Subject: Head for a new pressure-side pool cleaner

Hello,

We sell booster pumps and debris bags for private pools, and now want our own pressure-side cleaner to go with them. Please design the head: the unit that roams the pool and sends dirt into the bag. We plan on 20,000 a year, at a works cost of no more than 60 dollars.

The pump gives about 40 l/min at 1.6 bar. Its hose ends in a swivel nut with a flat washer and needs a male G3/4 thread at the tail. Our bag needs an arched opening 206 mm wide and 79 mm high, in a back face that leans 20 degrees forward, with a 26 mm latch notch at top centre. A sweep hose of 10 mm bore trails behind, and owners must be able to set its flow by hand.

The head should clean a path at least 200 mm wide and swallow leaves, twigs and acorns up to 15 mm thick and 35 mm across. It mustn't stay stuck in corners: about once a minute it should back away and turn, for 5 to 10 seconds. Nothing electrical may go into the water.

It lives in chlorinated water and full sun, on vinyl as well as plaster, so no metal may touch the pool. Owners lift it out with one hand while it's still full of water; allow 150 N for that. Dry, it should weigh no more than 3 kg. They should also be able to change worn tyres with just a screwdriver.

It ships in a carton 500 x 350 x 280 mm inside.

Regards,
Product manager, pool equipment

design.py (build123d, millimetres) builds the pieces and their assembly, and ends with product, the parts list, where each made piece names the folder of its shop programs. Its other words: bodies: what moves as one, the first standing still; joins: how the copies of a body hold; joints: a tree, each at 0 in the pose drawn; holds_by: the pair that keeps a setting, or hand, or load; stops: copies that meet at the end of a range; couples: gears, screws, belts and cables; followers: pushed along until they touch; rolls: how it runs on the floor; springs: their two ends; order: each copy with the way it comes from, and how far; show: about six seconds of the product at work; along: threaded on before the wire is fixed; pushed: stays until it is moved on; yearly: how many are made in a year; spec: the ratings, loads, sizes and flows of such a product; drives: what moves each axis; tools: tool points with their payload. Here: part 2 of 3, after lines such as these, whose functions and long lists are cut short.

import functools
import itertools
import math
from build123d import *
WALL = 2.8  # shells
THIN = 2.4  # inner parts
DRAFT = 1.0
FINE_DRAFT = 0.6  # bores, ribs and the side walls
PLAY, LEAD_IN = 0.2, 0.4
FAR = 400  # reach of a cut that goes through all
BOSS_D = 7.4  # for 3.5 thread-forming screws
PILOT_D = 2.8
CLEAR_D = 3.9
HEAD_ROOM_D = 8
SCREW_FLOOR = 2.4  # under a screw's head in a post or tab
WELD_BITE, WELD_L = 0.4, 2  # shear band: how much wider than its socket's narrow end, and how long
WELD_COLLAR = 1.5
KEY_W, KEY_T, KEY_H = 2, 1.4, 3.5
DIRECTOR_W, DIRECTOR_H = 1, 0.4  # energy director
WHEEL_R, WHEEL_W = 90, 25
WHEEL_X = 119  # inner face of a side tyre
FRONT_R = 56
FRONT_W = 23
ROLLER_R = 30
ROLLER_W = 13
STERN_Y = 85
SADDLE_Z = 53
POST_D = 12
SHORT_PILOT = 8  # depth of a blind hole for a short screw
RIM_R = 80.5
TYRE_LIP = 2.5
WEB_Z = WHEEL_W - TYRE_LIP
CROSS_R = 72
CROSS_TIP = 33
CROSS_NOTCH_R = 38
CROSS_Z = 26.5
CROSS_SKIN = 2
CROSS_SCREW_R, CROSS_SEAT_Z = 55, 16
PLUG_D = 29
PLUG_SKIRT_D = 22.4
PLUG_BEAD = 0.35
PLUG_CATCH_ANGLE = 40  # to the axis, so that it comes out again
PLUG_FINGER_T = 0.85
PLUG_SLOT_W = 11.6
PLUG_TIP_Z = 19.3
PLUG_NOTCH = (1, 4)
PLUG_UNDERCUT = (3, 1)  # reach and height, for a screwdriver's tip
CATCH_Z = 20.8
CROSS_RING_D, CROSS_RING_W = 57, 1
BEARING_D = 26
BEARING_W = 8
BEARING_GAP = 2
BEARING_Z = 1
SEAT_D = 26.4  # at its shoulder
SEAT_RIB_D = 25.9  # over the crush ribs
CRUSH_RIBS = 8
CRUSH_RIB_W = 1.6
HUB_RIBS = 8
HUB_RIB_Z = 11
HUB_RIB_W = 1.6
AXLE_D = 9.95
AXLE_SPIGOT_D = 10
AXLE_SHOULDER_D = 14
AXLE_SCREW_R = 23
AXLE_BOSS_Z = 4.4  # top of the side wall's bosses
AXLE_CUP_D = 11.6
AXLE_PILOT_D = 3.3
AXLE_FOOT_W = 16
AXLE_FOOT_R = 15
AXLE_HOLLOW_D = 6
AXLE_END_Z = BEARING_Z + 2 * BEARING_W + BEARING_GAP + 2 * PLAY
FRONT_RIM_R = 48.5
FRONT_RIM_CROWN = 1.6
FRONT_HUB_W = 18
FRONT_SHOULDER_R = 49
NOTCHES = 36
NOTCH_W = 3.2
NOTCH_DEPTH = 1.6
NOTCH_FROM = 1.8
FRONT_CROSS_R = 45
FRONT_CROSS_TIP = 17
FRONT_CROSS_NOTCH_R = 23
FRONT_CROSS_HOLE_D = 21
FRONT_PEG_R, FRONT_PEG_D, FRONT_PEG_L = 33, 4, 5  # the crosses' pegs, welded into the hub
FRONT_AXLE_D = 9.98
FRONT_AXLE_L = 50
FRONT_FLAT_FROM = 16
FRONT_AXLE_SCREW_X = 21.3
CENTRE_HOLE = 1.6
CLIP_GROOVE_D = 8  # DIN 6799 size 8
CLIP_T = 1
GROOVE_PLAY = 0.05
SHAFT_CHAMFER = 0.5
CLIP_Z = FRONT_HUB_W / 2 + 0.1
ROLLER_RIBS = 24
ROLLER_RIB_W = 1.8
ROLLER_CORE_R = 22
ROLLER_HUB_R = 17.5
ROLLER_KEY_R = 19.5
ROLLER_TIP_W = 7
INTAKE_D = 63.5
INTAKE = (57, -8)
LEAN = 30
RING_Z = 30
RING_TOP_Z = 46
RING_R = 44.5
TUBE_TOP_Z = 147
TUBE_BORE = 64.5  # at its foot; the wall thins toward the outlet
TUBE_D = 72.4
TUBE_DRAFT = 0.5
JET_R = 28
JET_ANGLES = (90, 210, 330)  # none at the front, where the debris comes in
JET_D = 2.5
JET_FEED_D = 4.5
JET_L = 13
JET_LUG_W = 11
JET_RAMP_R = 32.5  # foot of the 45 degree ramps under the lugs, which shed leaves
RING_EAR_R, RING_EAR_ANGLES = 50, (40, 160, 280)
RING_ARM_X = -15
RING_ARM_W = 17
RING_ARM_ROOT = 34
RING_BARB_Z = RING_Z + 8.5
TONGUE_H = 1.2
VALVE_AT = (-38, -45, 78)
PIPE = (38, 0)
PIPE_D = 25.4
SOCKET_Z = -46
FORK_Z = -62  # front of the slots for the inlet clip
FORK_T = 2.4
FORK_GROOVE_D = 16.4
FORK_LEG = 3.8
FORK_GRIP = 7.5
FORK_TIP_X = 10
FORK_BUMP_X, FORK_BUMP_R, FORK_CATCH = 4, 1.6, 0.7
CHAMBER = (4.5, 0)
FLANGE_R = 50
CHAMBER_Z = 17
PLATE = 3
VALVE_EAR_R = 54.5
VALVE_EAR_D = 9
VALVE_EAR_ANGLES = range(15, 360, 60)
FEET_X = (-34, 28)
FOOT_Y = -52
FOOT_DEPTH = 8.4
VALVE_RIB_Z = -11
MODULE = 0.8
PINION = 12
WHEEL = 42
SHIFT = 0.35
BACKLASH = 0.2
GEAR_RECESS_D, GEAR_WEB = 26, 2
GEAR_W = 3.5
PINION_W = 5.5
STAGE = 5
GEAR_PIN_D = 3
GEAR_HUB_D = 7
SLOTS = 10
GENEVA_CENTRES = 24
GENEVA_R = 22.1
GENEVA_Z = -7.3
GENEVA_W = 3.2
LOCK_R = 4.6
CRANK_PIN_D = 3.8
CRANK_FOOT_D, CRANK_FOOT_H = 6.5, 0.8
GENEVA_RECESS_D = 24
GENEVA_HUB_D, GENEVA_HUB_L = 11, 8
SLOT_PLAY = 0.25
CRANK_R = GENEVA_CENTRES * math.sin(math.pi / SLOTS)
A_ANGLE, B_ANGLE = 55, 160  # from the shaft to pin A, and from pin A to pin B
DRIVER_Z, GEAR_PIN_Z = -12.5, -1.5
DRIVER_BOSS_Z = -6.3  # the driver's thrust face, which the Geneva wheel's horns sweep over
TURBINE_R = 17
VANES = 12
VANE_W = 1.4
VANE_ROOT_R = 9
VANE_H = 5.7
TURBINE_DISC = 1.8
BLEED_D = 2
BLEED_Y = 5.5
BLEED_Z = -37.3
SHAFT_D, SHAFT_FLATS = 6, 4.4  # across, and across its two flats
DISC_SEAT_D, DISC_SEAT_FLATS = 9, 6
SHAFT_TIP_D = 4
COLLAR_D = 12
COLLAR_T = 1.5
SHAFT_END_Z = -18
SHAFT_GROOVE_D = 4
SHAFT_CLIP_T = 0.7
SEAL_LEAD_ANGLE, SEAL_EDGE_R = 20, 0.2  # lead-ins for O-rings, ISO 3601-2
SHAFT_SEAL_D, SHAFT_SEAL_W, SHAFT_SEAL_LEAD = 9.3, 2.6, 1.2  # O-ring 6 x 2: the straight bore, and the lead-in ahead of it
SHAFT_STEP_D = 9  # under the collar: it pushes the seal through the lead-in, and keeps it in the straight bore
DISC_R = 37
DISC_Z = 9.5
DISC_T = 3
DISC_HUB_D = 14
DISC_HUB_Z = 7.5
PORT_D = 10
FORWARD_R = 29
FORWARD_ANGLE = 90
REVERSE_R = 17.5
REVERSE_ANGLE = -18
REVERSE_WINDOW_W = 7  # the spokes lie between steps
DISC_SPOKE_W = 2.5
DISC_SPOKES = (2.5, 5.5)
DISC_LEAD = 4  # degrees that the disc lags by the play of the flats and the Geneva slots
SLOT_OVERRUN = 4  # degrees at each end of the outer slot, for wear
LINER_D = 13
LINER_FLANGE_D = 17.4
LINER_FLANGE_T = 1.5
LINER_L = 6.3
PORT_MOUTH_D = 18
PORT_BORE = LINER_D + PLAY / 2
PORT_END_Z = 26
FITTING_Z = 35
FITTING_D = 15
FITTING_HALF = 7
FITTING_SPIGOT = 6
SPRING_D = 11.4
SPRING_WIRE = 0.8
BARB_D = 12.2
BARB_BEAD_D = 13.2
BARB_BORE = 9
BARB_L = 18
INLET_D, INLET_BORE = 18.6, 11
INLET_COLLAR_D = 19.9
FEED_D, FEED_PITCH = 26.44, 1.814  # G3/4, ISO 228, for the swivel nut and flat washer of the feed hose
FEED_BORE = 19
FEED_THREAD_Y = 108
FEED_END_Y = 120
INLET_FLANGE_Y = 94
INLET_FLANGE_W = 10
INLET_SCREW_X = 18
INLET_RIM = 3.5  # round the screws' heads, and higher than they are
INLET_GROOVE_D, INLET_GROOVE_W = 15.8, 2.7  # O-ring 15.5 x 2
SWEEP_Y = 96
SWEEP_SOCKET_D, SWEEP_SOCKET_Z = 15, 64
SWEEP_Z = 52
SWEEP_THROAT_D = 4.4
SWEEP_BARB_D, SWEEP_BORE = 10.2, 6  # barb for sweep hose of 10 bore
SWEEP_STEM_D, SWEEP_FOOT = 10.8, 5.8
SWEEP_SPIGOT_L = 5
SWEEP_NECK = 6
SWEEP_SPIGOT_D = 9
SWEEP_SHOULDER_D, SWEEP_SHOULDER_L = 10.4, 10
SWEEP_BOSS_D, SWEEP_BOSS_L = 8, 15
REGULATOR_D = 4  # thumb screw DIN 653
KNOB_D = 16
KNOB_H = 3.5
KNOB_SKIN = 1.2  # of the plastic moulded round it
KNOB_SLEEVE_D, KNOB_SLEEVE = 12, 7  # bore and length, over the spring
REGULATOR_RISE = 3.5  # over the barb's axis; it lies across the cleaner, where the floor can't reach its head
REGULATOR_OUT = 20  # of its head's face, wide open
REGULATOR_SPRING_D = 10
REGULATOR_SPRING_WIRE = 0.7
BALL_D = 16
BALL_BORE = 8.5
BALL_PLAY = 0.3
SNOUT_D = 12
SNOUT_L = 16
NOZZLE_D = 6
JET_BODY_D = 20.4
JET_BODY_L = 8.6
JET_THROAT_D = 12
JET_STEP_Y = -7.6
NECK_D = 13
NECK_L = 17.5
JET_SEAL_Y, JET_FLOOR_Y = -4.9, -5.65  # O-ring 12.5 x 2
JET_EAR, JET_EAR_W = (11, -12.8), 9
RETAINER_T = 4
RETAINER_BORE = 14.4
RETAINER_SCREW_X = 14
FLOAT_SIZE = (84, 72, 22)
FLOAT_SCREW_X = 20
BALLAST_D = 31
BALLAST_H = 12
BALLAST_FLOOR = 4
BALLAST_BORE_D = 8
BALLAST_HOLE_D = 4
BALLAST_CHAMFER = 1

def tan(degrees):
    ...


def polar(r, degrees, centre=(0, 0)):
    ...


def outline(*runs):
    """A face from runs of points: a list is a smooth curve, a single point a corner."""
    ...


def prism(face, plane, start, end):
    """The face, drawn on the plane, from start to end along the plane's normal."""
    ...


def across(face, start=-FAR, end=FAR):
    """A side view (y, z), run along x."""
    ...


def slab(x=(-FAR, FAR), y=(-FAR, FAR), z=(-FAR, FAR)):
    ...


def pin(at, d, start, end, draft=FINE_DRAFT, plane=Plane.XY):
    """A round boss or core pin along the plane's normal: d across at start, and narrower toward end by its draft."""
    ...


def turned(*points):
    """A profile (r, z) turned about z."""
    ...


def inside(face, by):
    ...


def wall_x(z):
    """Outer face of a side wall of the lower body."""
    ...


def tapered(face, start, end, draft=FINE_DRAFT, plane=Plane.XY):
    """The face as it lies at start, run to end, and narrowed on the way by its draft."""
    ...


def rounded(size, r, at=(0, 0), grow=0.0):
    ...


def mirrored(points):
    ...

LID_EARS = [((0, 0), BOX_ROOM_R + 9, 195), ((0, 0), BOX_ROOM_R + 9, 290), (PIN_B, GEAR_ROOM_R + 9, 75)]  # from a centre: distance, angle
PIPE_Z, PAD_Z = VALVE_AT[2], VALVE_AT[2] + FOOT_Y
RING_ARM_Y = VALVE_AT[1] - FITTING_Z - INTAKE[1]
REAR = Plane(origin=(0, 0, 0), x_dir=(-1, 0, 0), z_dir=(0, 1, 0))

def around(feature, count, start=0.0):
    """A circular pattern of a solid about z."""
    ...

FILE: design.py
def bearing_seat(shoulder_z, mouth_z):
    """Points (r, z) of a bearing's seat, from its mouth to the bore of its shoulder."""
    r, way = SEAT_D / 2 + abs(mouth_z - shoulder_z) * tan(FINE_DRAFT), math.copysign(1, mouth_z - shoulder_z)
    return [(r + LEAD_IN, mouth_z), (r, mouth_z - way * LEAD_IN), (SEAT_D / 2, shoulder_z), (BEARING_D / 2 - 1.8, shoulder_z)]


def crush_ribs(shoulder_z, mouth_z):
    """Narrow ribs in a seat, which the bearing flattens as it is pressed in. Each begins with a ramp."""
    way = math.copysign(1, mouth_z - shoulder_z)
    end_z = shoulder_z + way * (BEARING_W - 2)
    with BuildPart() as rib:
        add(pin(((SEAT_RIB_D + CRUSH_RIB_W) / 2, 0), CRUSH_RIB_W, shoulder_z, end_z, 0))
        add(pin(((SEAT_RIB_D + CRUSH_RIB_W) / 2, 0), CRUSH_RIB_W, end_z, end_z + way * 1.4, 20))
    return around(rib.part, CRUSH_RIBS)


def make_side_hub():
    barrel_r, step_z, web_z, lean = BEARING_D / 2 + THIN, BEARING_Z + BEARING_W, WEB_Z - THIN, 20 * tan(FINE_DRAFT)
    wells = [polar(CROSS_SCREW_R, a) for a in range(0, 360, 90)]
    with BuildPart() as hub:
        with BuildSketch(Plane.XZ):
            Polygon((barrel_r, BEARING_Z), (barrel_r + lean, web_z), (RIM_R - THIN - lean, web_z), (RIM_R - THIN, TYRE_LIP), (RIM_R, TYRE_LIP),
                (RIM_R + lean, WEB_Z),
                    *bearing_seat(step_z + BEARING_GAP, WEB_Z), *bearing_seat(step_z, BEARING_Z)[::-1], align=None)
        revolve(axis=Axis.Z)
        # Ribs and the wells for the cross's bosses
        add([*crush_ribs(step_z + BEARING_GAP, WEB_Z), *crush_ribs(step_z, BEARING_Z)])
        with BuildSketch(Plane.XY.offset(web_z)):
            with PolarLocations((barrel_r + RIM_R - THIN) / 2, HUB_RIBS, start_angle=180 / HUB_RIBS):
                Rectangle(RIM_R - barrel_r - 1, HUB_RIB_W)
        extrude(amount=HUB_RIB_Z - web_z, taper=FINE_DRAFT)
        add([pin(at, BOSS_D + 4.6, web_z, CROSS_SEAT_Z - SCREW_FLOOR, DRAFT) for at in wells])
        add([pin(at, BOSS_D + 0.6, WEB_Z, CROSS_SEAT_Z, DRAFT) for at in wells], mode=Mode.SUBTRACT)
        add([pin(at, CLEAR_D, CROSS_SEAT_Z, HUB_RIB_Z, 0) for at in wells], mode=Mode.SUBTRACT)
    return hub.part


def cross(r, tip, notch_r):
    """Four tapering arms."""
    half = math.degrees(math.asin(tip / 2 / r))
    with BuildSketch() as arms:
        with BuildLine():
            for a in range(0, 360, 90):
                ThreePointArc(polar(r, a - half), polar(r, a), polar(r, a + half))
                Polyline(polar(r, a + half), polar(notch_r, a + 45), polar(r, a + 90 - half))
        make_face()
        fillet(arms.vertices().filter_by(lambda v: math.hypot(v.X, v.Y) < notch_r + 1), notch_r / 5)
        fillet(arms.vertices().filter_by(lambda v: math.hypot(v.X, v.Y) > r - 0.1), 3)
    return arms.sketch.face()


def make_side_cross():
    arms, under_z = cross(CROSS_R, CROSS_TIP, CROSS_NOTCH_R), CROSS_Z - CROSS_SKIN
    bosses = [polar(CROSS_SCREW_R, a) for a in range(0, 360, 90)]
    with BuildPart() as cap:
        add(tapered(arms, WEB_Z, CROSS_Z, 3))
        add(prism(inside(arms, CROSS_SKIN), Plane.XY, WEB_Z, under_z), mode=Mode.SUBTRACT)
        add(pin((0, 0), PLUG_D + 2 * CROSS_SKIN, WEB_Z, under_z + 1, 0))
        add(pin((0, 0), PLUG_D + 2 * PLAY, under_z, CROSS_Z, 0), mode=Mode.SUBTRACT)
        add(turned(*((CROSS_RING_D / 2 + k * CROSS_RING_W / 2, CROSS_Z - (1 - abs(k)) * CROSS_RING_W / 2) for k in (-1, 0, 1))), mode=Mode.SUBTRACT)
        # A sleeve that centres it in the hub and holds the plug, and screw bosses
        add(pin((0, 0), SEAT_D - PLAY / 2, WEB_Z, CATCH_Z, 0))
        add(pin((0, 0), PLUG_SKIRT_D + PLAY / 2, CATCH_Z, under_z, 0), mode=Mode.SUBTRACT)
        add([pin(at, BOSS_D, under_z, CROSS_SEAT_Z, DRAFT) for at in bosses])
        add([pin(at, PILOT_D, CROSS_SEAT_Z, under_z) for at in bosses], mode=Mode.SUBTRACT)
    return cap.part


def plug_undercut():
    reach, height = PLUG_UNDERCUT
    return slab((-PLUG_NOTCH[1] / 2, PLUG_NOTCH[1] / 2), (-PLUG_D, reach - PLUG_D / 2), (CROSS_Z - CROSS_SKIN, CROSS_Z - CROSS_SKIN + height))


def make_hub_plug():
    under_z, r = CROSS_Z - CROSS_SKIN, PLUG_SKIRT_D / 2
    catch_z = CATCH_Z + PLAY / 4 / tan(PLUG_CATCH_ANGLE)
    bead_z = catch_z - PLUG_BEAD / tan(PLUG_CATCH_ANGLE)
    with BuildPart() as plug:
        # Four snap fingers
        with BuildSketch(Plane.XZ):
            Polygon((r, under_z), (r, catch_z), (r + PLUG_BEAD, bead_z), (r + PLUG_BEAD, bead_z - 0.15), (r, PLUG_TIP_Z),
                (r - PLUG_FINGER_T + 0.05, PLUG_TIP_Z), (r - PLUG_FINGER_T, under_z), align=None)
        revolve(axis=Axis.Z)
        with BuildSketch(Plane.XY.offset(under_z)):
            Rectangle(PLUG_D, PLUG_SLOT_W)
            Rectangle(PLUG_SLOT_W, PLUG_D)
        extrude(amount=PLUG_TIP_Z - under_z, mode=Mode.SUBTRACT)
        add(pin((0, 0), PLUG_D, under_z, CROSS_Z, 0))
        chamfer(plug.faces().sort_by(Axis.Z)[-1].edges(), 0.5)
        # A notch lets a screwdriver in, and an undercut takes its tip, to lift the plug off the hub screw
        with BuildSketch(Plane.XY.offset(under_z)):
            with Locations((0, -PLUG_D / 2)):
                Rectangle(PLUG_NOTCH[1], 2 * PLUG_NOTCH[0])
        extrude(amount=CROSS_SKIN, mode=Mode.SUBTRACT)
        add(plug_undercut(), mode=Mode.SUBTRACT)
    return plug.part


def make_stub_axle():
    """Its z is that of the side wheel; its y is up. The foot lies flat on the leaning side wall, and its two cups fit over the wall's bosses."""
    foot_z = wall_x(WHEEL_R) - WHEEL_X
    cups = [(x, 0) for x in (-AXLE_SCREW_R, AXLE_SCREW_R)]
    with BuildPart() as axle:
        with BuildSketch(Plane.XY.offset(foot_z - 0.2)):
            SlotCenterToCenter(2 * AXLE_SCREW_R, AXLE_FOOT_W)
            Circle(AXLE_FOOT_R)
        extrude(amount=WALL + 0.2)
        split(bisect_by=Plane(origin=(0, 0, foot_z), z_dir=(0, -tan(FINE_DRAFT), 1)))
        add(pin((0, 0), AXLE_SHOULDER_D, foot_z + 1, BEARING_Z, 0))
        add(pin((0, 0), AXLE_SPIGOT_D, foot_z + 1, foot_z - THIN, 0))
        add(pin((0, 0), AXLE_D, BEARING_Z, AXLE_END_Z, 0))
        chamfer(axle.faces().sort_by(Axis.Z)[-1].edges(), SHAFT_CHAMFER)
        fillet(axle.edges().filter_by(GeomType.CIRCLE).sort_by_distance((0, AXLE_D / 2, BEARING_Z))[0], 0.25)
        add([pin(at, AXLE_CUP_D, AXLE_BOSS_Z + SCREW_FLOOR, foot_z + 1, -DRAFT) for at in cups])
        add([pin(at, BOSS_D + PLAY, AXLE_BOSS_Z, foot_z - 1, -DRAFT) for at in cups], mode=Mode.SUBTRACT)
        add([pin(at, CLEAR_D, AXLE_BOSS_Z, AXLE_BOSS_Z + SCREW_FLOOR, 0) for at in cups], mode=Mode.SUBTRACT)
        add(pin((0, 0), AXLE_PILOT_D, AXLE_END_Z, BEARING_Z + 3), mode=Mode.SUBTRACT)
        add(pin((0, 0), AXLE_HOLLOW_D, foot_z - THIN, BEARING_Z + 1, 2 * DRAFT), mode=Mode.SUBTRACT)
    return axle.part


def make_front_hub():
    half, barrel_r, lean = FRONT_HUB_W / 2, BEARING_D / 2 + THIN, 9 * tan(DRAFT)
    bosses, seat = [polar(FRONT_PEG_R, a) for a in range(0, 360, 90)], bearing_seat(BEARING_GAP / 2, half)
    with BuildPart() as hub:
        with BuildSketch(Plane.XZ):
            Polygon((FRONT_RIM_R + FRONT_RIM_CROWN, 0), (FRONT_RIM_R + FRONT_RIM_CROWN, 1), (FRONT_RIM_R, half), (FRONT_RIM_R - THIN + 0.6, half),
                (FRONT_RIM_R - THIN + 0.6 - lean, THIN / 2), (barrel_r + lean, THIN / 2), (barrel_r, half),
                    *seat, (seat[-1][0], 0), align=None)
        revolve(axis=Axis.Z)
        add(crush_ribs(BEARING_GAP / 2, half))
        add([pin(at, BOSS_D, 0, half, DRAFT) for at in bosses])
        add([pin(at, FRONT_PEG_D, THIN, half, -FINE_DRAFT) for at in bosses], mode=Mode.SUBTRACT)
        add([Pos(*at, half) * flash_trap(FRONT_PEG_D) for at in bosses], mode=Mode.SUBTRACT)
        mirror(about=Plane.XY)
    return hub.part


def crown(under=0.0):
    """The front tyre's body, so far under its tread."""
    half, foot_r = FRONT_W / 2 - under / 2, FRONT_RIM_R - THIN + 1
    with BuildPart() as body:
        with BuildSketch(Plane.XZ):
            with BuildLine():
                tread = ThreePointArc((FRONT_SHOULDER_R - under, -half), (FRONT_R - under, 0), (FRONT_SHOULDER_R - under, half))
                Polyline(tread @ 1, (foot_r, half), (foot_r, -half), tread @ 0)
            make_face()
        revolve(axis=Axis.Z)
    return body.part


def make_front_tyre():
    with BuildPart() as notch:
        with BuildSketch(Plane.YZ.offset(FRONT_SHOULDER_R - 0.5)):
            with Locations((0, NOTCH_FROM + FRONT_W / 2), (0, -NOTCH_FROM - FRONT_W / 2)):
                SlotOverall(FRONT_W, NOTCH_W, rotation=90)
        extrude(amount=FRONT_R - FRONT_SHOULDER_R + 1)
        add(crown(NOTCH_DEPTH), mode=Mode.SUBTRACT)
    with BuildPart() as tyre:
        add(crown())
        add(around(notch.part, NOTCHES, 180 / NOTCHES), mode=Mode.SUBTRACT)
        add(make_front_hub(), mode=Mode.SUBTRACT)
    return tyre.part


def make_front_cross():
    with BuildPart() as cap:
        with BuildSketch():
            add(cross(FRONT_CROSS_R, FRONT_CROSS_TIP, FRONT_CROSS_NOTCH_R))
            Circle(FRONT_CROSS_HOLE_D / 2, mode=Mode.SUBTRACT)
        extrude(amount=THIN)
        chamfer(cap.faces().sort_by(Axis.Z)[-1].outer_wire().edges(), 0.6)
        # Pegs for welding; their collars lie within the arms
        add([Pos(*polar(FRONT_PEG_R, a)) * weld_spigot(FRONT_PEG_D, 2 * BOSS_D, FRONT_PEG_L) for a in range(0, 360, 90)])
    return cap.part


def make_front_axle():
    """Along z; the flats face -y."""
    with BuildPart() as axle:
        Cylinder(FRONT_AXLE_D / 2, FRONT_AXLE_L)
        chamfer(axle.edges().filter_by(GeomType.CIRCLE), SHAFT_CHAMFER)
        add(turned((0, FRONT_AXLE_L / 2), (CENTRE_HOLE * tan(30), FRONT_AXLE_L / 2), (0, FRONT_AXLE_L / 2 - CENTRE_HOLE)), mode=Mode.SUBTRACT)
        for side in (-1, 1):
            groove = side * CLIP_Z, side * (CLIP_Z + CLIP_T + GROOVE_PLAY)
            add(pin((0, 0), 12, *groove, 0) - pin((0, 0), CLIP_GROOVE_D, *groove, 0), mode=Mode.SUBTRACT)
            add(slab(y=(-10, SADDLE_Z - FRONT_R), z=sorted((side * FRONT_FLAT_FROM, side * FRONT_AXLE_L))), mode=Mode.SUBTRACT)
            add(pin((0, side * FRONT_AXLE_SCREW_X), 3, -10, 10, 0, Plane.XZ), mode=Mode.SUBTRACT)  # M3
    return axle.part


def make_roller_hub():
    half, bore_r, lean = ROLLER_W / 2, POST_D / 2 + 0.15, 6 * tan(DRAFT)
    with BuildPart() as hub:
        with BuildSketch(Plane.XZ):
            Polygon((bore_r, 0), (ROLLER_KEY_R, 0), (ROLLER_KEY_R, 1), (ROLLER_HUB_R + lean, 1), (ROLLER_HUB_R, half - 0.5),
                (ROLLER_HUB_R - 1.8, half - 0.5), (ROLLER_HUB_R - 1.8 - lean, 1),
                    (bore_r + 2 + lean, 1), (bore_r + 2, half), (bore_r + lean, half), align=None)
        revolve(axis=Axis.Z)
        with BuildSketch(Plane.XY.offset(1)):
            with PolarLocations((bore_r + ROLLER_HUB_R) / 2, 6):
                Rectangle(ROLLER_HUB_R - bore_r - 2, 1.5)
        extrude(amount=half - 2, taper=DRAFT)
        mirror(about=Plane.XY)
    return hub.part

def roller_tread():
    """The roller's ring, before the hub takes its room."""
    half, tip_r = ROLLER_W / 2 - 0.5, ROLLER_R - 0.5
    with BuildPart() as rib:
        with BuildSketch(Plane.XZ):
            Polygon((ROLLER_CORE_R - 1, -half), (ROLLER_CORE_R + 1, -half), (tip_r, -ROLLER_TIP_W / 2), (tip_r + 0.1, 0), (tip_r, ROLLER_TIP_W / 2),
                (ROLLER_CORE_R + 1, half), (ROLLER_CORE_R - 1, half), align=None)
        extrude(amount=ROLLER_RIB_W / 2, both=True)
    with BuildPart() as tread:
        with BuildSketch(Plane.XZ):
            flank = [(ROLLER_HUB_R - 1, half), (ROLLER_CORE_R, half), (ROLLER_CORE_R + 2, ROLLER_RIB_W / 2), (ROLLER_R, ROLLER_RIB_W / 2)]
            Polygon(*((r, -z) for r, z in flank), *flank[::-1], align=None)
        revolve(axis=Axis.Z)
        add(around(rib.part, ROLLER_RIBS))
    return tread.part


def make_roller_ring():
    with BuildPart() as ring:
        add(roller_tread())
        add(make_roller_hub(), mode=Mode.SUBTRACT)
    return ring.part


# ---- Water passages
def barb(start, d=BARB_D, length=BARB_L):
    """A hose barb along z with one bead, solid."""
    r, bead, end = d / 2, d / 2 + (BARB_BEAD_D - BARB_D) / 2, start + length
    return turned((0, start - 1), (r, start - 1), (r, end - 6), (bead, end - 5.5), (bead, end - 5), (r - 0.3, end), (0, end))


def ring_plan(inset=0.0):
    """Outline of the venturi ring about the intake's centre; with an inset, that of its channel."""
    with BuildSketch() as plan:
        Circle(RING_R - inset)
        with Locations((RING_ARM_X, (RING_ARM_Y - RING_ARM_W / 2 + inset - RING_ARM_ROOT) / 2)):
            RectangleRounded(RING_ARM_W - 2 * inset, -RING_ARM_Y + RING_ARM_W / 2 - inset - RING_ARM_ROOT, 4 - inset)
        Circle(INTAKE_D / 2 + inset, mode=Mode.SUBTRACT)
        for a in JET_ANGLES:
            with Locations(polar(JET_R + 5, a)):
                SlotCenterToCenter(10, JET_LUG_W - 2 * inset, rotation=a)
    return plan.sketch.face()


def ring_walls(inset, bottom, flare):
    """The ring's plan, run down from its top with draft: outward (flare 1) or inward (-1) along its outer edge."""
    lean, top = (RING_TOP_Z - bottom) * tan(DRAFT), Pos(0, 0, RING_TOP_Z) * ring_plan(inset)
    outer, inner = (Pos(0, 0, bottom) * ring_plan(inset + by) for by in (-flare * lean, lean))
    return Solid.make_loft([top.outer_wire(), outer.outer_wire()],
        ruled=True) - Solid.make_loft([top.inner_wires()[0], inner.inner_wires()[0]], ruled=True)


RING_BARB = Plane(origin=(RING_ARM_X - RING_ARM_W / 2, RING_ARM_Y, RING_BARB_Z), x_dir=(0, 1, 0), z_dir=(-1, 0, 0))


def ring_bore():
    return RING_BARB * pin((0, 0), BARB_BORE, BARB_L + 1, -THIN - 1)


def jet_ramp(inset=0.0):
    """The cone that slopes the undersides of the jets' lugs; with an inset, the floor of the channel over them."""
    r = JET_RAMP_R + inset * math.sqrt(2)
    return pin((0, 0), 2 * r, RING_Z, RING_TOP_Z, 45)


def energy_directors():
    """A ridge along the top of both walls of the channel."""
    def ridge_flank(side, wire):
        steps = ((RING_TOP_Z, DIRECTOR_W / 2), (RING_TOP_Z + DIRECTOR_H, DIRECTOR_W / 2 - DIRECTOR_H))
        return Solid.make_loft([wire(Pos(0, 0, z) * ring_plan(THIN / 2 + side * half)) for z, half in steps], ruled=True)

    outer, inner = Face.outer_wire, lambda face: face.inner_wires()[0]
    return [ridge_flank(-1, outer) - ridge_flank(1, outer), ridge_flank(1, inner) - ridge_flank(-1, inner)]


def make_venturi_ring():
    """The horn bears on its flat underside, and welds both seams to the foot of the suction tube at once."""
    ears = [polar(RING_EAR_R, a) for a in RING_EAR_ANGLES]
    with BuildPart() as ring:
        add(ring_walls(0, RING_Z, 1))
        add(jet_ramp(), mode=Mode.SUBTRACT)
        # Bosses for the screws from below, each tied to the wall
        add([pin(at, BOSS_D, RING_Z, RING_Z + SHORT_PILOT + 1, DRAFT) for at in ears])
        add([tapered(Rot(0, 0, a) * rounded((RING_EAR_R - RING_R, THIN), 0.3, ((RING_EAR_R + RING_R) / 2 - 1, 0)), RING_Z, RING_Z + SHORT_PILOT, DRAFT)
            for a in RING_EAR_ANGLES])
        add([pin(at, PILOT_D, RING_Z, RING_TOP_Z) for at in ears], mode=Mode.SUBTRACT)
        add(ring_walls(THIN, RING_Z + THIN, -1) - jet_ramp(THIN), mode=Mode.SUBTRACT)
        add(RING_BARB * barb(1) + RING_BARB * pin((0, 0), BARB_D, -1, 1, 0))
        add(ring_bore(), mode=Mode.SUBTRACT)
        add(energy_directors())
    return ring.part


TUBE = Pos(*INTAKE, RING_TOP_Z) * Rot(-LEAN, 0, 0)
TUBE_FOOT = Plane.XY.rotated((LEAN, 0, 0))  # the level of the ring's top, as the tube sees it
TUBE_JETS = [TUBE_FOOT.from_local_coords(polar(JET_R, a)) for a in JET_ANGLES]


def tube_wall(d, draft):
    """A cone along the tube that is d across at the tube's foot."""
    return pin((0, 0), d + 60 * tan(draft), -30, 160, draft)


def tongue_flank(r, way):
    """Points (r, z) of a flank that starts at a wall of the channel. It leans more than the tube does."""
    return [(r + way * (0.05 - z * tan(LEAN + 5)), z) for z in (LEAD_IN, -TONGUE_H)]


def make_suction_tube():
    """Along z. Its foot is the lid of the venturi ring and carries the three jets."""
    with BuildPart() as tube:
        add(tube_wall(TUBE_D, TUBE_DRAFT))
        add(tube_wall(TUBE_BORE, -TUBE_DRAFT), mode=Mode.SUBTRACT)
        split(bisect_by=TUBE_FOOT.offset(THIN / 2))
        split(bisect_by=TUBE_FOOT.offset(TUBE_TOP_Z - RING_TOP_Z), keep=Keep.BOTTOM)
        add(Solid.extrude(TUBE_FOOT * ring_plan(), Vector(0, 0, THIN / math.cos(math.radians(LEAN)))))
        # A tongue in the channel and a pip in its arm locate it for welding
        add(TUBE_FOOT * turned(*tongue_flank(RING_R - THIN, -1), *tongue_flank(RING_R - 2 * THIN, 1)[::-1]))
        add(TUBE_FOOT * Pos(RING_ARM_X, RING_ARM_Y) * turned((0, LEAD_IN), *tongue_flank(RING_ARM_W / 2 - THIN, -1), (0, -TONGUE_H)))
        with BuildPart():
            add([pin((at.X, at.Y), JET_FEED_D + 3.6, at.Z - 4, at.Z + JET_L, 5) for at in TUBE_JETS])
            split(bisect_by=TUBE_FOOT.offset(THIN / 2))
        add([Solid.make_cone(JET_FEED_D / 2 + 0.2, JET_D / 2, JET_L + 4, Plane(at - Vector(0, 0, 4))) for at in TUBE_JETS], mode=Mode.SUBTRACT)
    return tube.part


def branch(way):
    return Plane(origin=(0, 0, 0), x_dir=(0, 1, 0), z_dir=(way, 0, 0))


FITTING_MOUTHS = [(0, 0, PORT_END_Z - FITTING_Z - FITTING_SPIGOT), (FITTING_HALF + BARB_L, 0, 0), (-FITTING_HALF - BARB_L, 0, 0)]


def fitting_bores(ways):
    """The bore of a fitting's stem, and that of each of its barbs."""
    return [pin((0, 0), BARB_BORE + 0.6, FITTING_MOUTHS[0][2], 1),
        *(branch(way) * pin((0, 0), BARB_BORE, FITTING_HALF + BARB_L, -3 if len(ways) == 1 else 0) for way in ways)]


def weld_spigot(bore, collar_d, length):
    """A fitting's end, toward -z from its shoulder: a pilot, then the band that shears into the socket. The horn bears on the notched collar."""
    band, pilot = (bore + WELD_BITE) / 2, (bore - PLAY / 2) / 2
    with BuildPart() as spigot:
        add(turned((0, WELD_COLLAR), (collar_d / 2, WELD_COLLAR), (collar_d / 2, 0), (band, 0), (band, -WELD_L), (pilot, -WELD_L - 0.3),
            (pilot, LEAD_IN - length), (pilot - LEAD_IN, -length), (0, -length)))
        add(slab((-(KEY_W + PLAY) / 2, (KEY_W + PLAY) / 2), (collar_d / 2 - KEY_T - 2 * PLAY, FAR)), mode=Mode.SUBTRACT)
    return spigot.part


def weld_key(collar_d):
    """It stands on a socket's mouth and clocks the fitting before the weld collapses."""
    return tapered(rounded((KEY_W, KEY_T), 0.3, (0, (collar_d - KEY_T) / 2 - 1.5 * PLAY)), 0, KEY_H, DRAFT)


def flash_trap(bore):
    """The chamfer of a socket's mouth: it leads the band in, and then takes up the flash."""
    return pin((0, 0), bore + 2 * LEAD_IN + PLAY, 0, -1, 45)


def fitting(ways):
    """Barbs along x on a stem that points to -z, with a spigot for a port of the valve cover."""
    shoulder_z = PORT_END_Z - FITTING_Z
    with BuildPart() as piece:
        add(pin((0, 0), FITTING_D, -FITTING_HALF if -1 in ways else 0, FITTING_HALF, 0, branch(1)))
        if -1 not in ways:
            Sphere(FITTING_D / 2, rotation=(0, 90, 0))
        add(pin((0, 0), FITTING_D - 1.4, shoulder_z, 0, 0))
        add(Pos(0, 0, shoulder_z) * weld_spigot(PORT_BORE, PORT_MOUTH_D, FITTING_SPIGOT))
        add([branch(way) * barb(FITTING_HALF) for way in ways])
        for bore in fitting_bores(ways):
            add(bore, mode=Mode.SUBTRACT)
    return piece.part


def make_forward_tee():
    return fitting((1, -1))


def make_reverse_elbow():
    return fitting((1,))


INLET_TIP_Y = VALVE_AT[1] - SOCKET_Z + 0.5
INLET_SEAL_Y = INLET_TIP_Y + 6
INLET_PARTING_Y = (INLET_TIP_Y + FEED_END_Y) / 2
FORK_Y = VALVE_AT[1] - FORK_Z
SWEEP_JOINT = Plane(origin=(0, 0, SWEEP_SOCKET_Z), x_dir=(0, 1, 0), z_dir=(0, 0, -1))
REGULATOR_AXIS = Plane(origin=(0, 0, REGULATOR_RISE), x_dir=(0, 1, 0), z_dir=(-1, 0, 0))  # as the sweep outlet sees it
REGULATOR = Pos(0, SWEEP_Y, SWEEP_Z) * REGULATOR_AXIS.location


def inlet_bores():
    """Two cores that meet in the middle, and the one of the sweep branch."""
    floor_z = SWEEP_SOCKET_Z - PIPE_Z + SWEEP_SPIGOT_L + 1
    front, rear = (pin((0, 0), INLET_BORE, INLET_PARTING_Y, end, -FINE_DRAFT, REAR) for end in (INLET_TIP_Y, FEED_END_Y))
    mouth = turned((0, FEED_THREAD_Y - 3), (INLET_BORE / 2, FEED_THREAD_Y - 3), (FEED_BORE / 2 - 0.15, FEED_THREAD_Y + 1.5), (FEED_BORE / 2, FEED_END_Y),
        (0, FEED_END_Y))
    sweep = pin((0, SWEEP_Y), SWEEP_SPIGOT_D, floor_z, SWEEP_SOCKET_Z - PIPE_Z, -FINE_DRAFT) + pin((0, SWEEP_Y), SWEEP_SPIGOT_D - 2.5, floor_z - 1, -2)
    return [front, rear + REAR * mouth, sweep]


def make_inlet_pipe():
    """Along y, as it lies in the cleaner. The inlet clip lies in the groove of its collar, and ties it to the timer against the water's thrust."""
    r, collar_r, joint = INLET_D / 2, INLET_COLLAR_D / 2, Pos(0, SWEEP_Y, -PIPE_Z) * SWEEP_JOINT.location

    def groove(outer_r, d, start, width):
        return (outer_r, start), (d / 2, start), (d / 2, start + width), (outer_r, start + width)

    with BuildPart() as pipe:
        add(REAR * turned((0, INLET_TIP_Y), (r - 0.8, INLET_TIP_Y), (r, INLET_TIP_Y + 1.5),
            *groove(r, INLET_GROOVE_D, INLET_SEAL_Y - INLET_GROOVE_W / 2, INLET_GROOVE_W), (r, FORK_Y - 3.5), (collar_r, FORK_Y - 2.5),
            *groove(collar_r, FORK_GROOVE_D, FORK_Y, FORK_T + PLAY), (collar_r, FORK_Y + 7), (r - 1, FORK_Y + 11), (r - 1, STERN_Y - 8), (r, STERN_Y - 5),
            (r, FEED_THREAD_Y - 4), (FEED_D / 2, FEED_THREAD_Y), (FEED_D / 2, FEED_END_Y - 1), (FEED_D / 2 - 1, FEED_END_Y), (0, FEED_END_Y)))
        with BuildPart():
            with BuildSketch(REAR.offset(INLET_FLANGE_Y)):
                SlotCenterToCenter(2 * INLET_SCREW_X, INLET_FLANGE_W)
                Circle(r + 3.5)
                with GridLocations(2 * INLET_SCREW_X, 0, 2, 1):
                    Circle(CLEAR_D / 2, mode=Mode.SUBTRACT)
            extrude(amount=PLATE)
            front, back, lean = INLET_FLANGE_Y, INLET_FLANGE_Y + PLATE, 20 * tan(FINE_DRAFT)
            add(across(outline((front, 0), (front + lean, -20), (back - lean, -20), (back, 0), (back - lean, 20), (front + lean, 20))),
                mode=Mode.INTERSECT)
            # Rims keep the screws' heads off a step's edge
            add([pin((x, 0), INLET_FLANGE_W - PLAY, front + 1, back + INLET_RIM, 0, REAR) - pin((x, 0), HEAD_ROOM_D, front + 1, back + INLET_RIM, 0, REAR)
                for x in (-INLET_SCREW_X, INLET_SCREW_X)])
        add(pin((0, SWEEP_Y), SWEEP_SOCKET_D, SWEEP_SOCKET_Z - PIPE_Z, 0, -FINE_DRAFT))
        add(joint * weld_key(SWEEP_SOCKET_D))
        for bore in [*inlet_bores(), joint * flash_trap(SWEEP_SPIGOT_D)]:
            add(bore, mode=Mode.SUBTRACT)
    return pipe.part


def make_inlet_clip():
    """A fork that is pushed along +x through two slots of the timer's socket. Two bumps snap past the pipe."""
    half_gap, throat_x = FORK_GROOVE_D / 2 + PLAY / 4, -PIPE_D / 2 + 0.5
    with BuildPart() as clip:
        with BuildSketch() as fork:
            with Locations((throat_x - FORK_GRIP, 0)):
                Rectangle(FORK_TIP_X - throat_x + FORK_GRIP, 2 * (half_gap + FORK_LEG), align=(Align.MIN, Align.CENTER))
            with Locations((throat_x, 0)):
                Rectangle(2 * PIPE_D, 2 * half_gap, align=(Align.MIN, Align.CENTER), mode=Mode.SUBTRACT)
            fillet(fork.vertices(), 1.5)
            with GridLocations(0, FORK_GROOVE_D + 2 * (FORK_BUMP_R - FORK_CATCH), 1, 2):
                with Locations((FORK_BUMP_X, 0)):
                    Circle(FORK_BUMP_R)
            # A screwdriver in this slot draws it out
            with Locations((throat_x - FORK_GRIP / 2, 0)):
                SlotOverall(half_gap, 2, rotation=90, mode=Mode.SUBTRACT)
        extrude(amount=FORK_T)
    return clip.part


def sweep_bores():
    return [pin((0, 0), SWEEP_THROAT_D, 0, SWEEP_SOCKET_Z - SWEEP_Z + SWEEP_SPIGOT_L, -FINE_DRAFT),
        pin((0, 0), SWEEP_BORE, SWEEP_NECK + BARB_L, -SWEEP_THROAT_D / 2 - 0.3, plane=REAR)]


def make_sweep_outlet():
    """The regulator's tip runs across its throat."""
    with BuildPart() as spout:
        add(pin((0, 0), SWEEP_STEM_D, -SWEEP_FOOT, SWEEP_SOCKET_Z - SWEEP_Z, 0))
        fillet(spout.faces().sort_by(Axis.Z)[0].edges(), 1)
        add(Pos(0, 0, -SWEEP_Z) * SWEEP_JOINT.location * weld_spigot(SWEEP_SPIGOT_D, SWEEP_SOCKET_D, SWEEP_SPIGOT_L))
        add(REAR * (barb(SWEEP_NECK, SWEEP_BARB_D) + pin((0, 0), SWEEP_BARB_D, 0, SWEEP_NECK, 0)))
        add(pin((0, 0), SWEEP_SHOULDER_D, 0, SWEEP_SHOULDER_L, plane=REGULATOR_AXIS))
        add(pin((0, 0), SWEEP_BOSS_D, SWEEP_SHOULDER_L, SWEEP_BOSS_L, plane=REGULATOR_AXIS))
        for bore in sweep_bores():
            add(bore, mode=Mode.SUBTRACT)
        add(pin((0, 0), REGULATOR_D, SWEEP_BOSS_L, 0, 0, REGULATOR_AXIS), mode=Mode.SUBTRACT)  # M4, for the regulator
    return spout.part


def make_regulator_spring():
    """It presses on the regulator's head, so that the screw keeps its setting."""
    with BuildPart() as spring:
        with BuildSketch():
            Circle(REGULATOR_SPRING_D / 2)
            Circle(REGULATOR_SPRING_D / 2 - REGULATOR_SPRING_WIRE, mode=Mode.SUBTRACT)
        extrude(amount=REGULATOR_OUT - SWEEP_SHOULDER_L)
    return spring.part


def make_regulator_knob():
    """Moulded round the regulator's head, with a sleeve over its spring, to keep a step's edge off the steel. Wide open, 3 mm of the spring stay bare."""
    with BuildPart() as knob:
        add(pin((0, 0), KNOB_D + 2 * KNOB_SKIN, -KNOB_SKIN, KNOB_H + KNOB_SKIN, 0))
        chamfer(knob.edges().filter_by(GeomType.CIRCLE), LEAD_IN)
        add(pin((0, 0), KNOB_SLEEVE_D + 2 * KNOB_SKIN, 0, -KNOB_SLEEVE))
        # Flutes for wet fingers
        with BuildSketch(Plane.XY.offset(-KNOB_SKIN)):
            with PolarLocations(KNOB_D / 2 + KNOB_SKIN + 0.4, 16):
                Circle(1)
        extrude(amount=KNOB_H + 2 * KNOB_SKIN, mode=Mode.SUBTRACT)
        add(make_regulator(), mode=Mode.SUBTRACT)
        add(pin((0, 0), KNOB_SLEEVE_D, 0, -KNOB_SLEEVE - 1, -FINE_DRAFT), mode=Mode.SUBTRACT)
    return knob.part


def nozzle_bore():
    back = -BALL_D / 2
    return turned((0, back), (BALL_BORE / 2, back), (BALL_BORE / 2 - 0.3, SNOUT_L - 9), (NOZZLE_D / 2 + 0.05, SNOUT_L - 3), (NOZZLE_D / 2, SNOUT_L),
        (0, SNOUT_L))


def make_jet_nozzle():
    """An eyeball. The seal behind it presses it into the retainer, so it keeps the aim that it is given."""
    with BuildPart() as nozzle:
        add(pin((0, 0), SNOUT_D, SNOUT_L, 0, -FINE_DRAFT))
        fillet(nozzle.faces().sort_by(Axis.Z)[-1].edges(), 0.8)
        Sphere(BALL_D / 2)
        add(nozzle_bore(), mode=Mode.SUBTRACT)
    return nozzle.part


def socket_bores():
    """The ball's room and the retainer's screw holes, from the front; last the barb's bore, from behind."""
    r = (BALL_D + BALL_PLAY) / 2
    room = REAR * turned((0, 0), (r + 0.1, 0), (r, JET_FLOOR_Y), (JET_THROAT_D / 2, JET_FLOOR_Y), (BARB_BORE / 2 - 0.2, JET_STEP_Y - 1),
        (0, JET_STEP_Y - 1))
    pilots = [pin((x, 0), PILOT_D, 0, -SHORT_PILOT, plane=REAR) for x in (-RETAINER_SCREW_X, RETAINER_SCREW_X)]
    return [room, *pilots, pin((0, 0), BARB_BORE, -NECK_L - BARB_L, JET_STEP_Y, plane=REAR)]


def make_jet_socket():
    """Its y is the way the jet points. It is screwed down by its ears and takes the hose, so that the hose can't turn the nozzle."""
    with BuildPart() as socket:
        add(pin((0, 0), JET_BODY_D, 0, -JET_BODY_L, 0, REAR))
        add(pin((0, 0), NECK_D, -JET_BODY_L, -NECK_L, 0, REAR))
        add(Plane.XZ * barb(NECK_L))
        add([pin((x, 0), BOSS_D, 0, -JET_BODY_L, 0, REAR) for x in (-RETAINER_SCREW_X, RETAINER_SCREW_X)])
        with BuildSketch():
            Rectangle(2 * RETAINER_SCREW_X, JET_BODY_L, align=(Align.CENTER, Align.MAX))
        extrude(amount=WALL, both=True)
        with BuildSketch():
            with Locations((0, JET_EAR[1])):
                SlotCenterToCenter(2 * JET_EAR[0], JET_EAR_W)
            with Locations(*mirrored([JET_EAR])):
                Circle(CLEAR_D / 2, mode=Mode.SUBTRACT)
        extrude(amount=SCREW_FLOOR / 2, both=True)
        for bore in socket_bores():
            add(bore, mode=Mode.SUBTRACT)
    return socket.part


def make_jet_retainer():
    with BuildPart() as retainer:
        with BuildSketch():
            SlotCenterToCenter(2 * RETAINER_SCREW_X, JET_EAR_W)
            with GridLocations(2 * RETAINER_SCREW_X, 0, 2, 1):
                Circle(CLEAR_D / 2, mode=Mode.SUBTRACT)
        extrude(amount=SCREW_FLOOR)
        add(pin((0, 0), JET_BODY_D, 0, RETAINER_T, DRAFT))
        Sphere((BALL_D + PLAY) / 2, mode=Mode.SUBTRACT)
        Hole(RETAINER_BORE / 2)
    return retainer.part


def make_trim_float():
    with BuildPart() as block:
        add(tapered(rounded(FLOAT_SIZE, 10), 0, FLOAT_SIZE[2], 2 * DRAFT))
        fillet(block.faces().sort_by(Axis.Z)[-1].edges(), 3)
        add([pin((x, 0), BOSS_D + 0.2, 0, FLOAT_SIZE[2], FINE_DRAFT) for x in (-FLOAT_SCREW_X, FLOAT_SCREW_X)], mode=Mode.SUBTRACT)
    return block.part


def make_ballast():
    with BuildPart() as weight:
        Cylinder(BALLAST_D / 2, BALLAST_H, align=(Align.CENTER, Align.CENTER, Align.MIN))
        chamfer(weight.edges().sort_by(Axis.Z)[-1], BALLAST_CHAMFER)
        with Locations((0, 0, BALLAST_H)):
            CounterBoreHole(BALLAST_HOLE_D / 2, BALLAST_BORE_D / 2, BALLAST_H - BALLAST_FLOOR)
    return weight.part


# ---- Timer valve
@functools.cache
def teeth(count, shift):
    """An involute spur gear with a tooth on +x."""
    pitch_r, pressure = MODULE * count / 2, math.radians(20)
    base_r, root_r, tip_r = pitch_r * math.cos(pressure), pitch_r + MODULE * (shift - 1.25), pitch_r + MODULE * (shift + 0.95)

    def half_tooth(r):
        roll = math.acos(min(base_r / r, 1))
        return math.degrees((MODULE * (math.pi / 2 + 2 * shift * math.tan(pressure)) - BACKLASH / 2) / (2 * pitch_r) + math.tan(pressure) - pressure - math.tan(roll) + roll)

    start_r = max(base_r, root_r)
    radii = [start_r, 0.6 * start_r + 0.4 * tip_r, tip_r]
    foot, edges = half_tooth(start_r), []
    for a in (360 * k / count for k in range(count)):
        for side in (-1, 1):
            edges.append(Edge.make_three_point_arc(*(polar(r, a + side * half_tooth(r)) for r in radii)))
            if start_r > root_r:
                edges.append(Edge.make_line(polar(root_r, a + side * foot), polar(start_r, a + side * foot)))
        edges.append(Edge.make_line(polar(tip_r, a - half_tooth(tip_r)), polar(tip_r, a + half_tooth(tip_r))))
        edges.append(Edge.make_line(polar(root_r, a + foot), polar(root_r, a + 360 / count - foot)))
    return Face(Wire(edges))


PINION_LEAD = PINION_W - STAGE  # how far a pinion stands ahead of the wheel that it drives
WHEEL_HUB = 2 * STAGE - PLAY - PINION_W
TURBINE_END = -PINION_W - TURBINE_DISC - VANE_H - PLAY
GEAR_Z = [DRIVER_Z + PINION_LEAD - k * STAGE for k in range(4)]  # fronts of the three cluster gears and the turbine


def make_cluster_gear():
    with BuildPart() as gear:
        add(prism(teeth(PINION, SHIFT), Plane.XY, 0, -PINION_W))
        add(prism(teeth(WHEEL, -SHIFT), Plane.XY, -PINION_W, -PINION_W - GEAR_W))
        add(pin((0, 0), GEAR_RECESS_D, -PINION_W - GEAR_W, -PINION_W - GEAR_WEB, 0), mode=Mode.SUBTRACT)
        add(pin((0, 0), GEAR_HUB_D, -PINION_W, -PINION_W - WHEEL_HUB, 0))
        add(pin((0, 0), GEAR_PIN_D + PLAY, 0, -2 * STAGE, 0), mode=Mode.SUBTRACT)
    return gear.part


def make_turbine():
    with BuildPart() as turbine:
        add(prism(teeth(PINION, SHIFT), Plane.XY, 0, -PINION_W))
        add(pin((0, 0), 2 * TURBINE_R, -PINION_W, -PINION_W - TURBINE_DISC, 0))
        with BuildSketch(Plane.XY.offset(-PINION_W - TURBINE_DISC)):
            with PolarLocations((VANE_ROOT_R + TURBINE_R - 0.2) / 2, VANES):
                Rectangle(TURBINE_R - 0.2 - VANE_ROOT_R, VANE_W)
        extrude(amount=-VANE_H, taper=DRAFT)
        add(pin((0, 0), GEAR_HUB_D, -PINION_W, TURBINE_END, DRAFT))
        add([pin((0, 0), GEAR_PIN_D + PLAY, TURBINE_END / 2, end, -FINE_DRAFT) for end in (0, TURBINE_END)], mode=Mode.SUBTRACT)
    return turbine.part


def make_geneva_driver():
    """The last wheel of the train, with its crank pin on +x and its locking disc opposite."""
    reach = DRIVER_BOSS_Z - PLAY - DRIVER_Z
    with BuildPart() as driver:
        add(prism(teeth(WHEEL, -SHIFT), Plane.XY, 0, -GEAR_W))
        add(pin((0, 0), GEAR_RECESS_D, -GEAR_W, -GEAR_WEB, 0), mode=Mode.SUBTRACT)
        add(pin((0, 0), GEAR_HUB_D, 0, -WHEEL_HUB, 0))
        with BuildSketch():
            Circle(LOCK_R)
            with Locations((GENEVA_CENTRES, 0)):
                Circle(GENEVA_CENTRES - 0.6, mode=Mode.SUBTRACT)
        extrude(amount=reach)
        add([pin((CRANK_R, 0), CRANK_FOOT_D, 0, CRANK_FOOT_H, 0), pin((CRANK_R, 0), CRANK_PIN_D, 0, reach - 0.5, 0)])
        fillet(driver.edges().filter_by(GeomType.CIRCLE).sort_by_distance((CRANK_R + CRANK_PIN_D / 2, 0, CRANK_FOOT_H))[0], 0.35)
        add(pin((0, 0), GEAR_PIN_D + PLAY, reach, -WHEEL_HUB, 0), mode=Mode.SUBTRACT)
    return driver.part


def flatted(d, flats, play):
    """A bore for the valve shaft, whose two flats face along y."""
    with BuildSketch() as section:
        Circle(d / 2 + play)
        Rectangle(2 * d, flats + 2 * play, mode=Mode.INTERSECT)
    return section.sketch.face()


def make_geneva_wheel():
    with BuildPart() as wheel:
        with BuildSketch(Plane.XY.offset(GENEVA_Z)):
            Circle(GENEVA_R)
            with PolarLocations(GENEVA_CENTRES, SLOTS, start_angle=A_ANGLE):
                Circle(LOCK_R + 0.15, mode=Mode.SUBTRACT)
            with PolarLocations(GENEVA_CENTRES, SLOTS, start_angle=A_ANGLE + 180 / SLOTS):
                SlotCenterToCenter(2 * CRANK_R + PLAY, CRANK_PIN_D + SLOT_PLAY, mode=Mode.SUBTRACT)
        extrude(amount=-GENEVA_W)
        with BuildSketch(Plane.XY.offset(GENEVA_Z - GENEVA_W)):
            Circle(GENEVA_RECESS_D / 2)
        extrude(amount=GENEVA_W - GEAR_WEB, mode=Mode.SUBTRACT)
        add(pin((0, 0), GENEVA_HUB_D, GENEVA_Z, GENEVA_Z - GENEVA_HUB_L))
        add(prism(flatted(SHAFT_D, SHAFT_FLATS, PLAY / 4), Plane.XY, GENEVA_Z, GENEVA_Z - GENEVA_HUB_L), mode=Mode.SUBTRACT)
    return wheel.part


def make_valve_disc():
    """The outer slot keeps the forward port open through nine steps. One step on from here its blank shuts that port, and the inner window opens the reverse port."""
    step = 360 / SLOTS
    port = FORWARD_ANGLE + DISC_LEAD
    first, last = port - SLOT_OVERRUN, port + (SLOTS - 2) * step + SLOT_OVERRUN
    window = REVERSE_ANGLE + DISC_LEAD - step
    with BuildSketch() as slot:
        Circle(FORWARD_R + PORT_D / 2)
        Circle(FORWARD_R - PORT_D / 2, mode=Mode.SUBTRACT)
        Polygon((0, 0), polar(2 * DISC_R, last), polar(2 * DISC_R, first), align=None, mode=Mode.SUBTRACT)
        with Locations(polar(FORWARD_R, first), polar(FORWARD_R, last)):
            Circle(PORT_D / 2)
        for steps in DISC_SPOKES:
            with Locations(polar(FORWARD_R, port + steps * step)):
                Rectangle(2 * PORT_D, DISC_SPOKE_W, rotation=port + steps * step, mode=Mode.SUBTRACT)
    with BuildPart() as disc:
        with BuildSketch(Plane.XY.offset(DISC_Z)):
            Circle(DISC_R)
            add(slot.sketch, mode=Mode.SUBTRACT)
            with Locations(polar(REVERSE_R, window)):
                SlotOverall(PORT_D, REVERSE_WINDOW_W, rotation=window, mode=Mode.SUBTRACT)
        extrude(amount=DISC_T)
        add(pin((0, 0), DISC_HUB_D, DISC_HUB_Z, DISC_Z, 0))
        add(prism(flatted(DISC_SEAT_D, DISC_SEAT_FLATS, PLAY / 2), Plane.XY, DISC_HUB_Z, DISC_Z + DISC_T), mode=Mode.SUBTRACT)
    return disc.part


DISC_FACE_Z = DISC_Z + DISC_T
SHAFT_CLIP_Z = GENEVA_Z - GENEVA_HUB_L - 0.1
SHAFT_TIP_Z = CHAMBER_Z - 0.3
SHAFT_LEAD_D = SHAFT_D - 2 * SHAFT_SEAL_LEAD * tan(SEAL_LEAD_ANGLE)
SEAT_END_Z = DISC_FACE_Z - 0.3
FLATTED_ENDS = [(SHAFT_FLATS, (SHAFT_END_Z, GENEVA_Z + 0.2)), (DISC_SEAT_FLATS, (DISC_HUB_Z - 0.5, SEAT_END_Z))]
SHAFT_PROFILE = [(SHAFT_TIP_D / 2 - 0.3, SHAFT_TIP_Z), (SHAFT_TIP_D / 2, SHAFT_TIP_Z - 0.3), (SHAFT_TIP_D / 2, SEAT_END_Z),
    (DISC_SEAT_D / 2 - 0.3, SEAT_END_Z), (DISC_SEAT_D / 2, SEAT_END_Z - 0.3), (DISC_SEAT_D / 2, COLLAR_T), (COLLAR_D / 2 - 0.2, COLLAR_T),
    (COLLAR_D / 2 - 0.2, 0), (SHAFT_STEP_D / 2, 0), (SHAFT_STEP_D / 2, -SHAFT_SEAL_LEAD), (SHAFT_D / 2, -SHAFT_SEAL_LEAD),
    (SHAFT_D / 2, SHAFT_END_Z + SHAFT_SEAL_LEAD), (SHAFT_LEAD_D / 2, SHAFT_END_Z)]


def make_valve_shaft():
    with BuildPart() as shaft:
        with BuildSketch(Plane.XZ):
            Polygon((0, SHAFT_TIP_Z), *SHAFT_PROFILE, (0, SHAFT_END_Z), align=None)
        revolve(axis=Axis.Z)
        # The clip bears on the groove's outer flank. The inner one has a lead-in like the shaft's end, since the seal passes over it
        outer_z, lead_z = SHAFT_CLIP_Z - SHAFT_CLIP_T - GROOVE_PLAY, SHAFT_CLIP_Z + SHAFT_SEAL_LEAD
        add(turned((SHAFT_GROOVE_D / 2, outer_z), (SHAFT_D, outer_z), (SHAFT_D / 2, lead_z), (SHAFT_LEAD_D / 2, SHAFT_CLIP_Z),
            (SHAFT_GROOVE_D / 2, SHAFT_CLIP_Z)), mode=Mode.SUBTRACT)
        add([slab(y=sorted((side * flats / 2, side * COLLAR_D)), z=span) for flats, span in FLATTED_ENDS for side in (-1, 1)], mode=Mode.SUBTRACT)
    return shaft.part


def make_valve_spring():
    with BuildPart() as spring:
        with BuildSketch():
            Circle(SPRING_D / 2)
            Circle(SPRING_D / 2 - SPRING_WIRE, mode=Mode.SUBTRACT)
        extrude(amount=DISC_HUB_Z - COLLAR_T)
    return spring.part


def make_port_liner():
    with BuildPart() as liner:
        add(pin((0, 0), LINER_FLANGE_D, 0, LINER_FLANGE_T, 0))
        add(pin((0, 0), LINER_D + 0.05, 0, LINER_L))
        chamfer(liner.faces().sort_by(Axis.Z)[-1].edges(), LEAD_IN)
        add(pin((0, 0), PORT_D, 0, LINER_L, DRAFT), mode=Mode.SUBTRACT)
    return liner.part

def valve_flange():
    with BuildSketch() as flange:
        with Locations(CHAMBER):
            Circle(FLANGE_R)
            with PolarLocations(VALVE_EAR_R - 4, len(VALVE_EAR_ANGLES), start_angle=VALVE_EAR_ANGLES[0]):
                SlotCenterToCenter(8, VALVE_EAR_D)
    return flange.sketch.face()


def lid_ears(width):
    """Lobes from the gearbox wall out to each screw of its lid."""
    with BuildSketch() as ears:
        for centre, r, a in LID_EARS:
            with Locations(polar(r - 3.7, a, centre)):
                Rectangle(7.4, width, rotation=a)
            with Locations(polar(r, a, centre)):
                Circle(width / 2)
    return ears.sketch.faces()


LID_SCREWS = [polar(r, a, centre) for centre, r, a in LID_EARS]


def bleed_jet():
    return pin((BLEED_Y, BLEED_Z), BLEED_D, PIPE[0] - PIPE_D / 2 - 1, PIPE[0] - 2, 0, Plane.YZ)


def fork_slots():
    """Two slots across the inlet socket, for the clip's legs."""
    web = FORK_GROOVE_D - 2 * FORK_CATCH - PLAY
    size = ((PIPE_D - web) / 2 + 1, FORK_T + PLAY)
    return [tapered(rounded(size, 0.1, (side * (web + size[0]) / 2, FORK_Z - size[1] / 2)), PIPE[0] + FORK_TIP_X, PIPE[0] - PIPE_D / 2 - 1,
        -FINE_DRAFT, Plane.YZ) for side in (-1, 1)]


def foot_holes():
    return [pin((x, -FOOT_DEPTH / 2), PILOT_D, -FOOT_Y, -FOOT_Y - 11.5, plane=Plane.XZ) for x in FEET_X]


def valve_rib(start, end):
    with BuildSketch() as plan:
        with Locations(Pos(start) * Rot(0, 0, math.degrees(math.atan2(end[1] - start[1], end[0] - start[0])))):
            Rectangle(math.dist(start, end), THIN, align=(Align.MIN, Align.CENTER))
    return tapered(plan.sketch.face(), -PLATE, VALVE_RIB_Z)


def gland(d, width, lead):
    """An O-ring's room under a face at z = 0. Its mouth is wider than the free ring, and a cone with rounded edges squeezes the ring down to the bore."""
    r, mouth_r = d / 2, d / 2 + lead * tan(SEAL_LEAD_ANGLE)
    with BuildPart() as room:
        with BuildSketch(Plane.XZ) as section:
            Polygon((0, -lead - width), (r, -lead - width), (r, -lead), (mouth_r, 0), (mouth_r + lead, 0), (0, lead), align=None)
            fillet([section.vertices().sort_by_distance(edge)[0] for edge in ((r, -lead), (mouth_r, 0))], SEAL_EDGE_R)
        revolve(axis=Axis.Z)
    return room.part
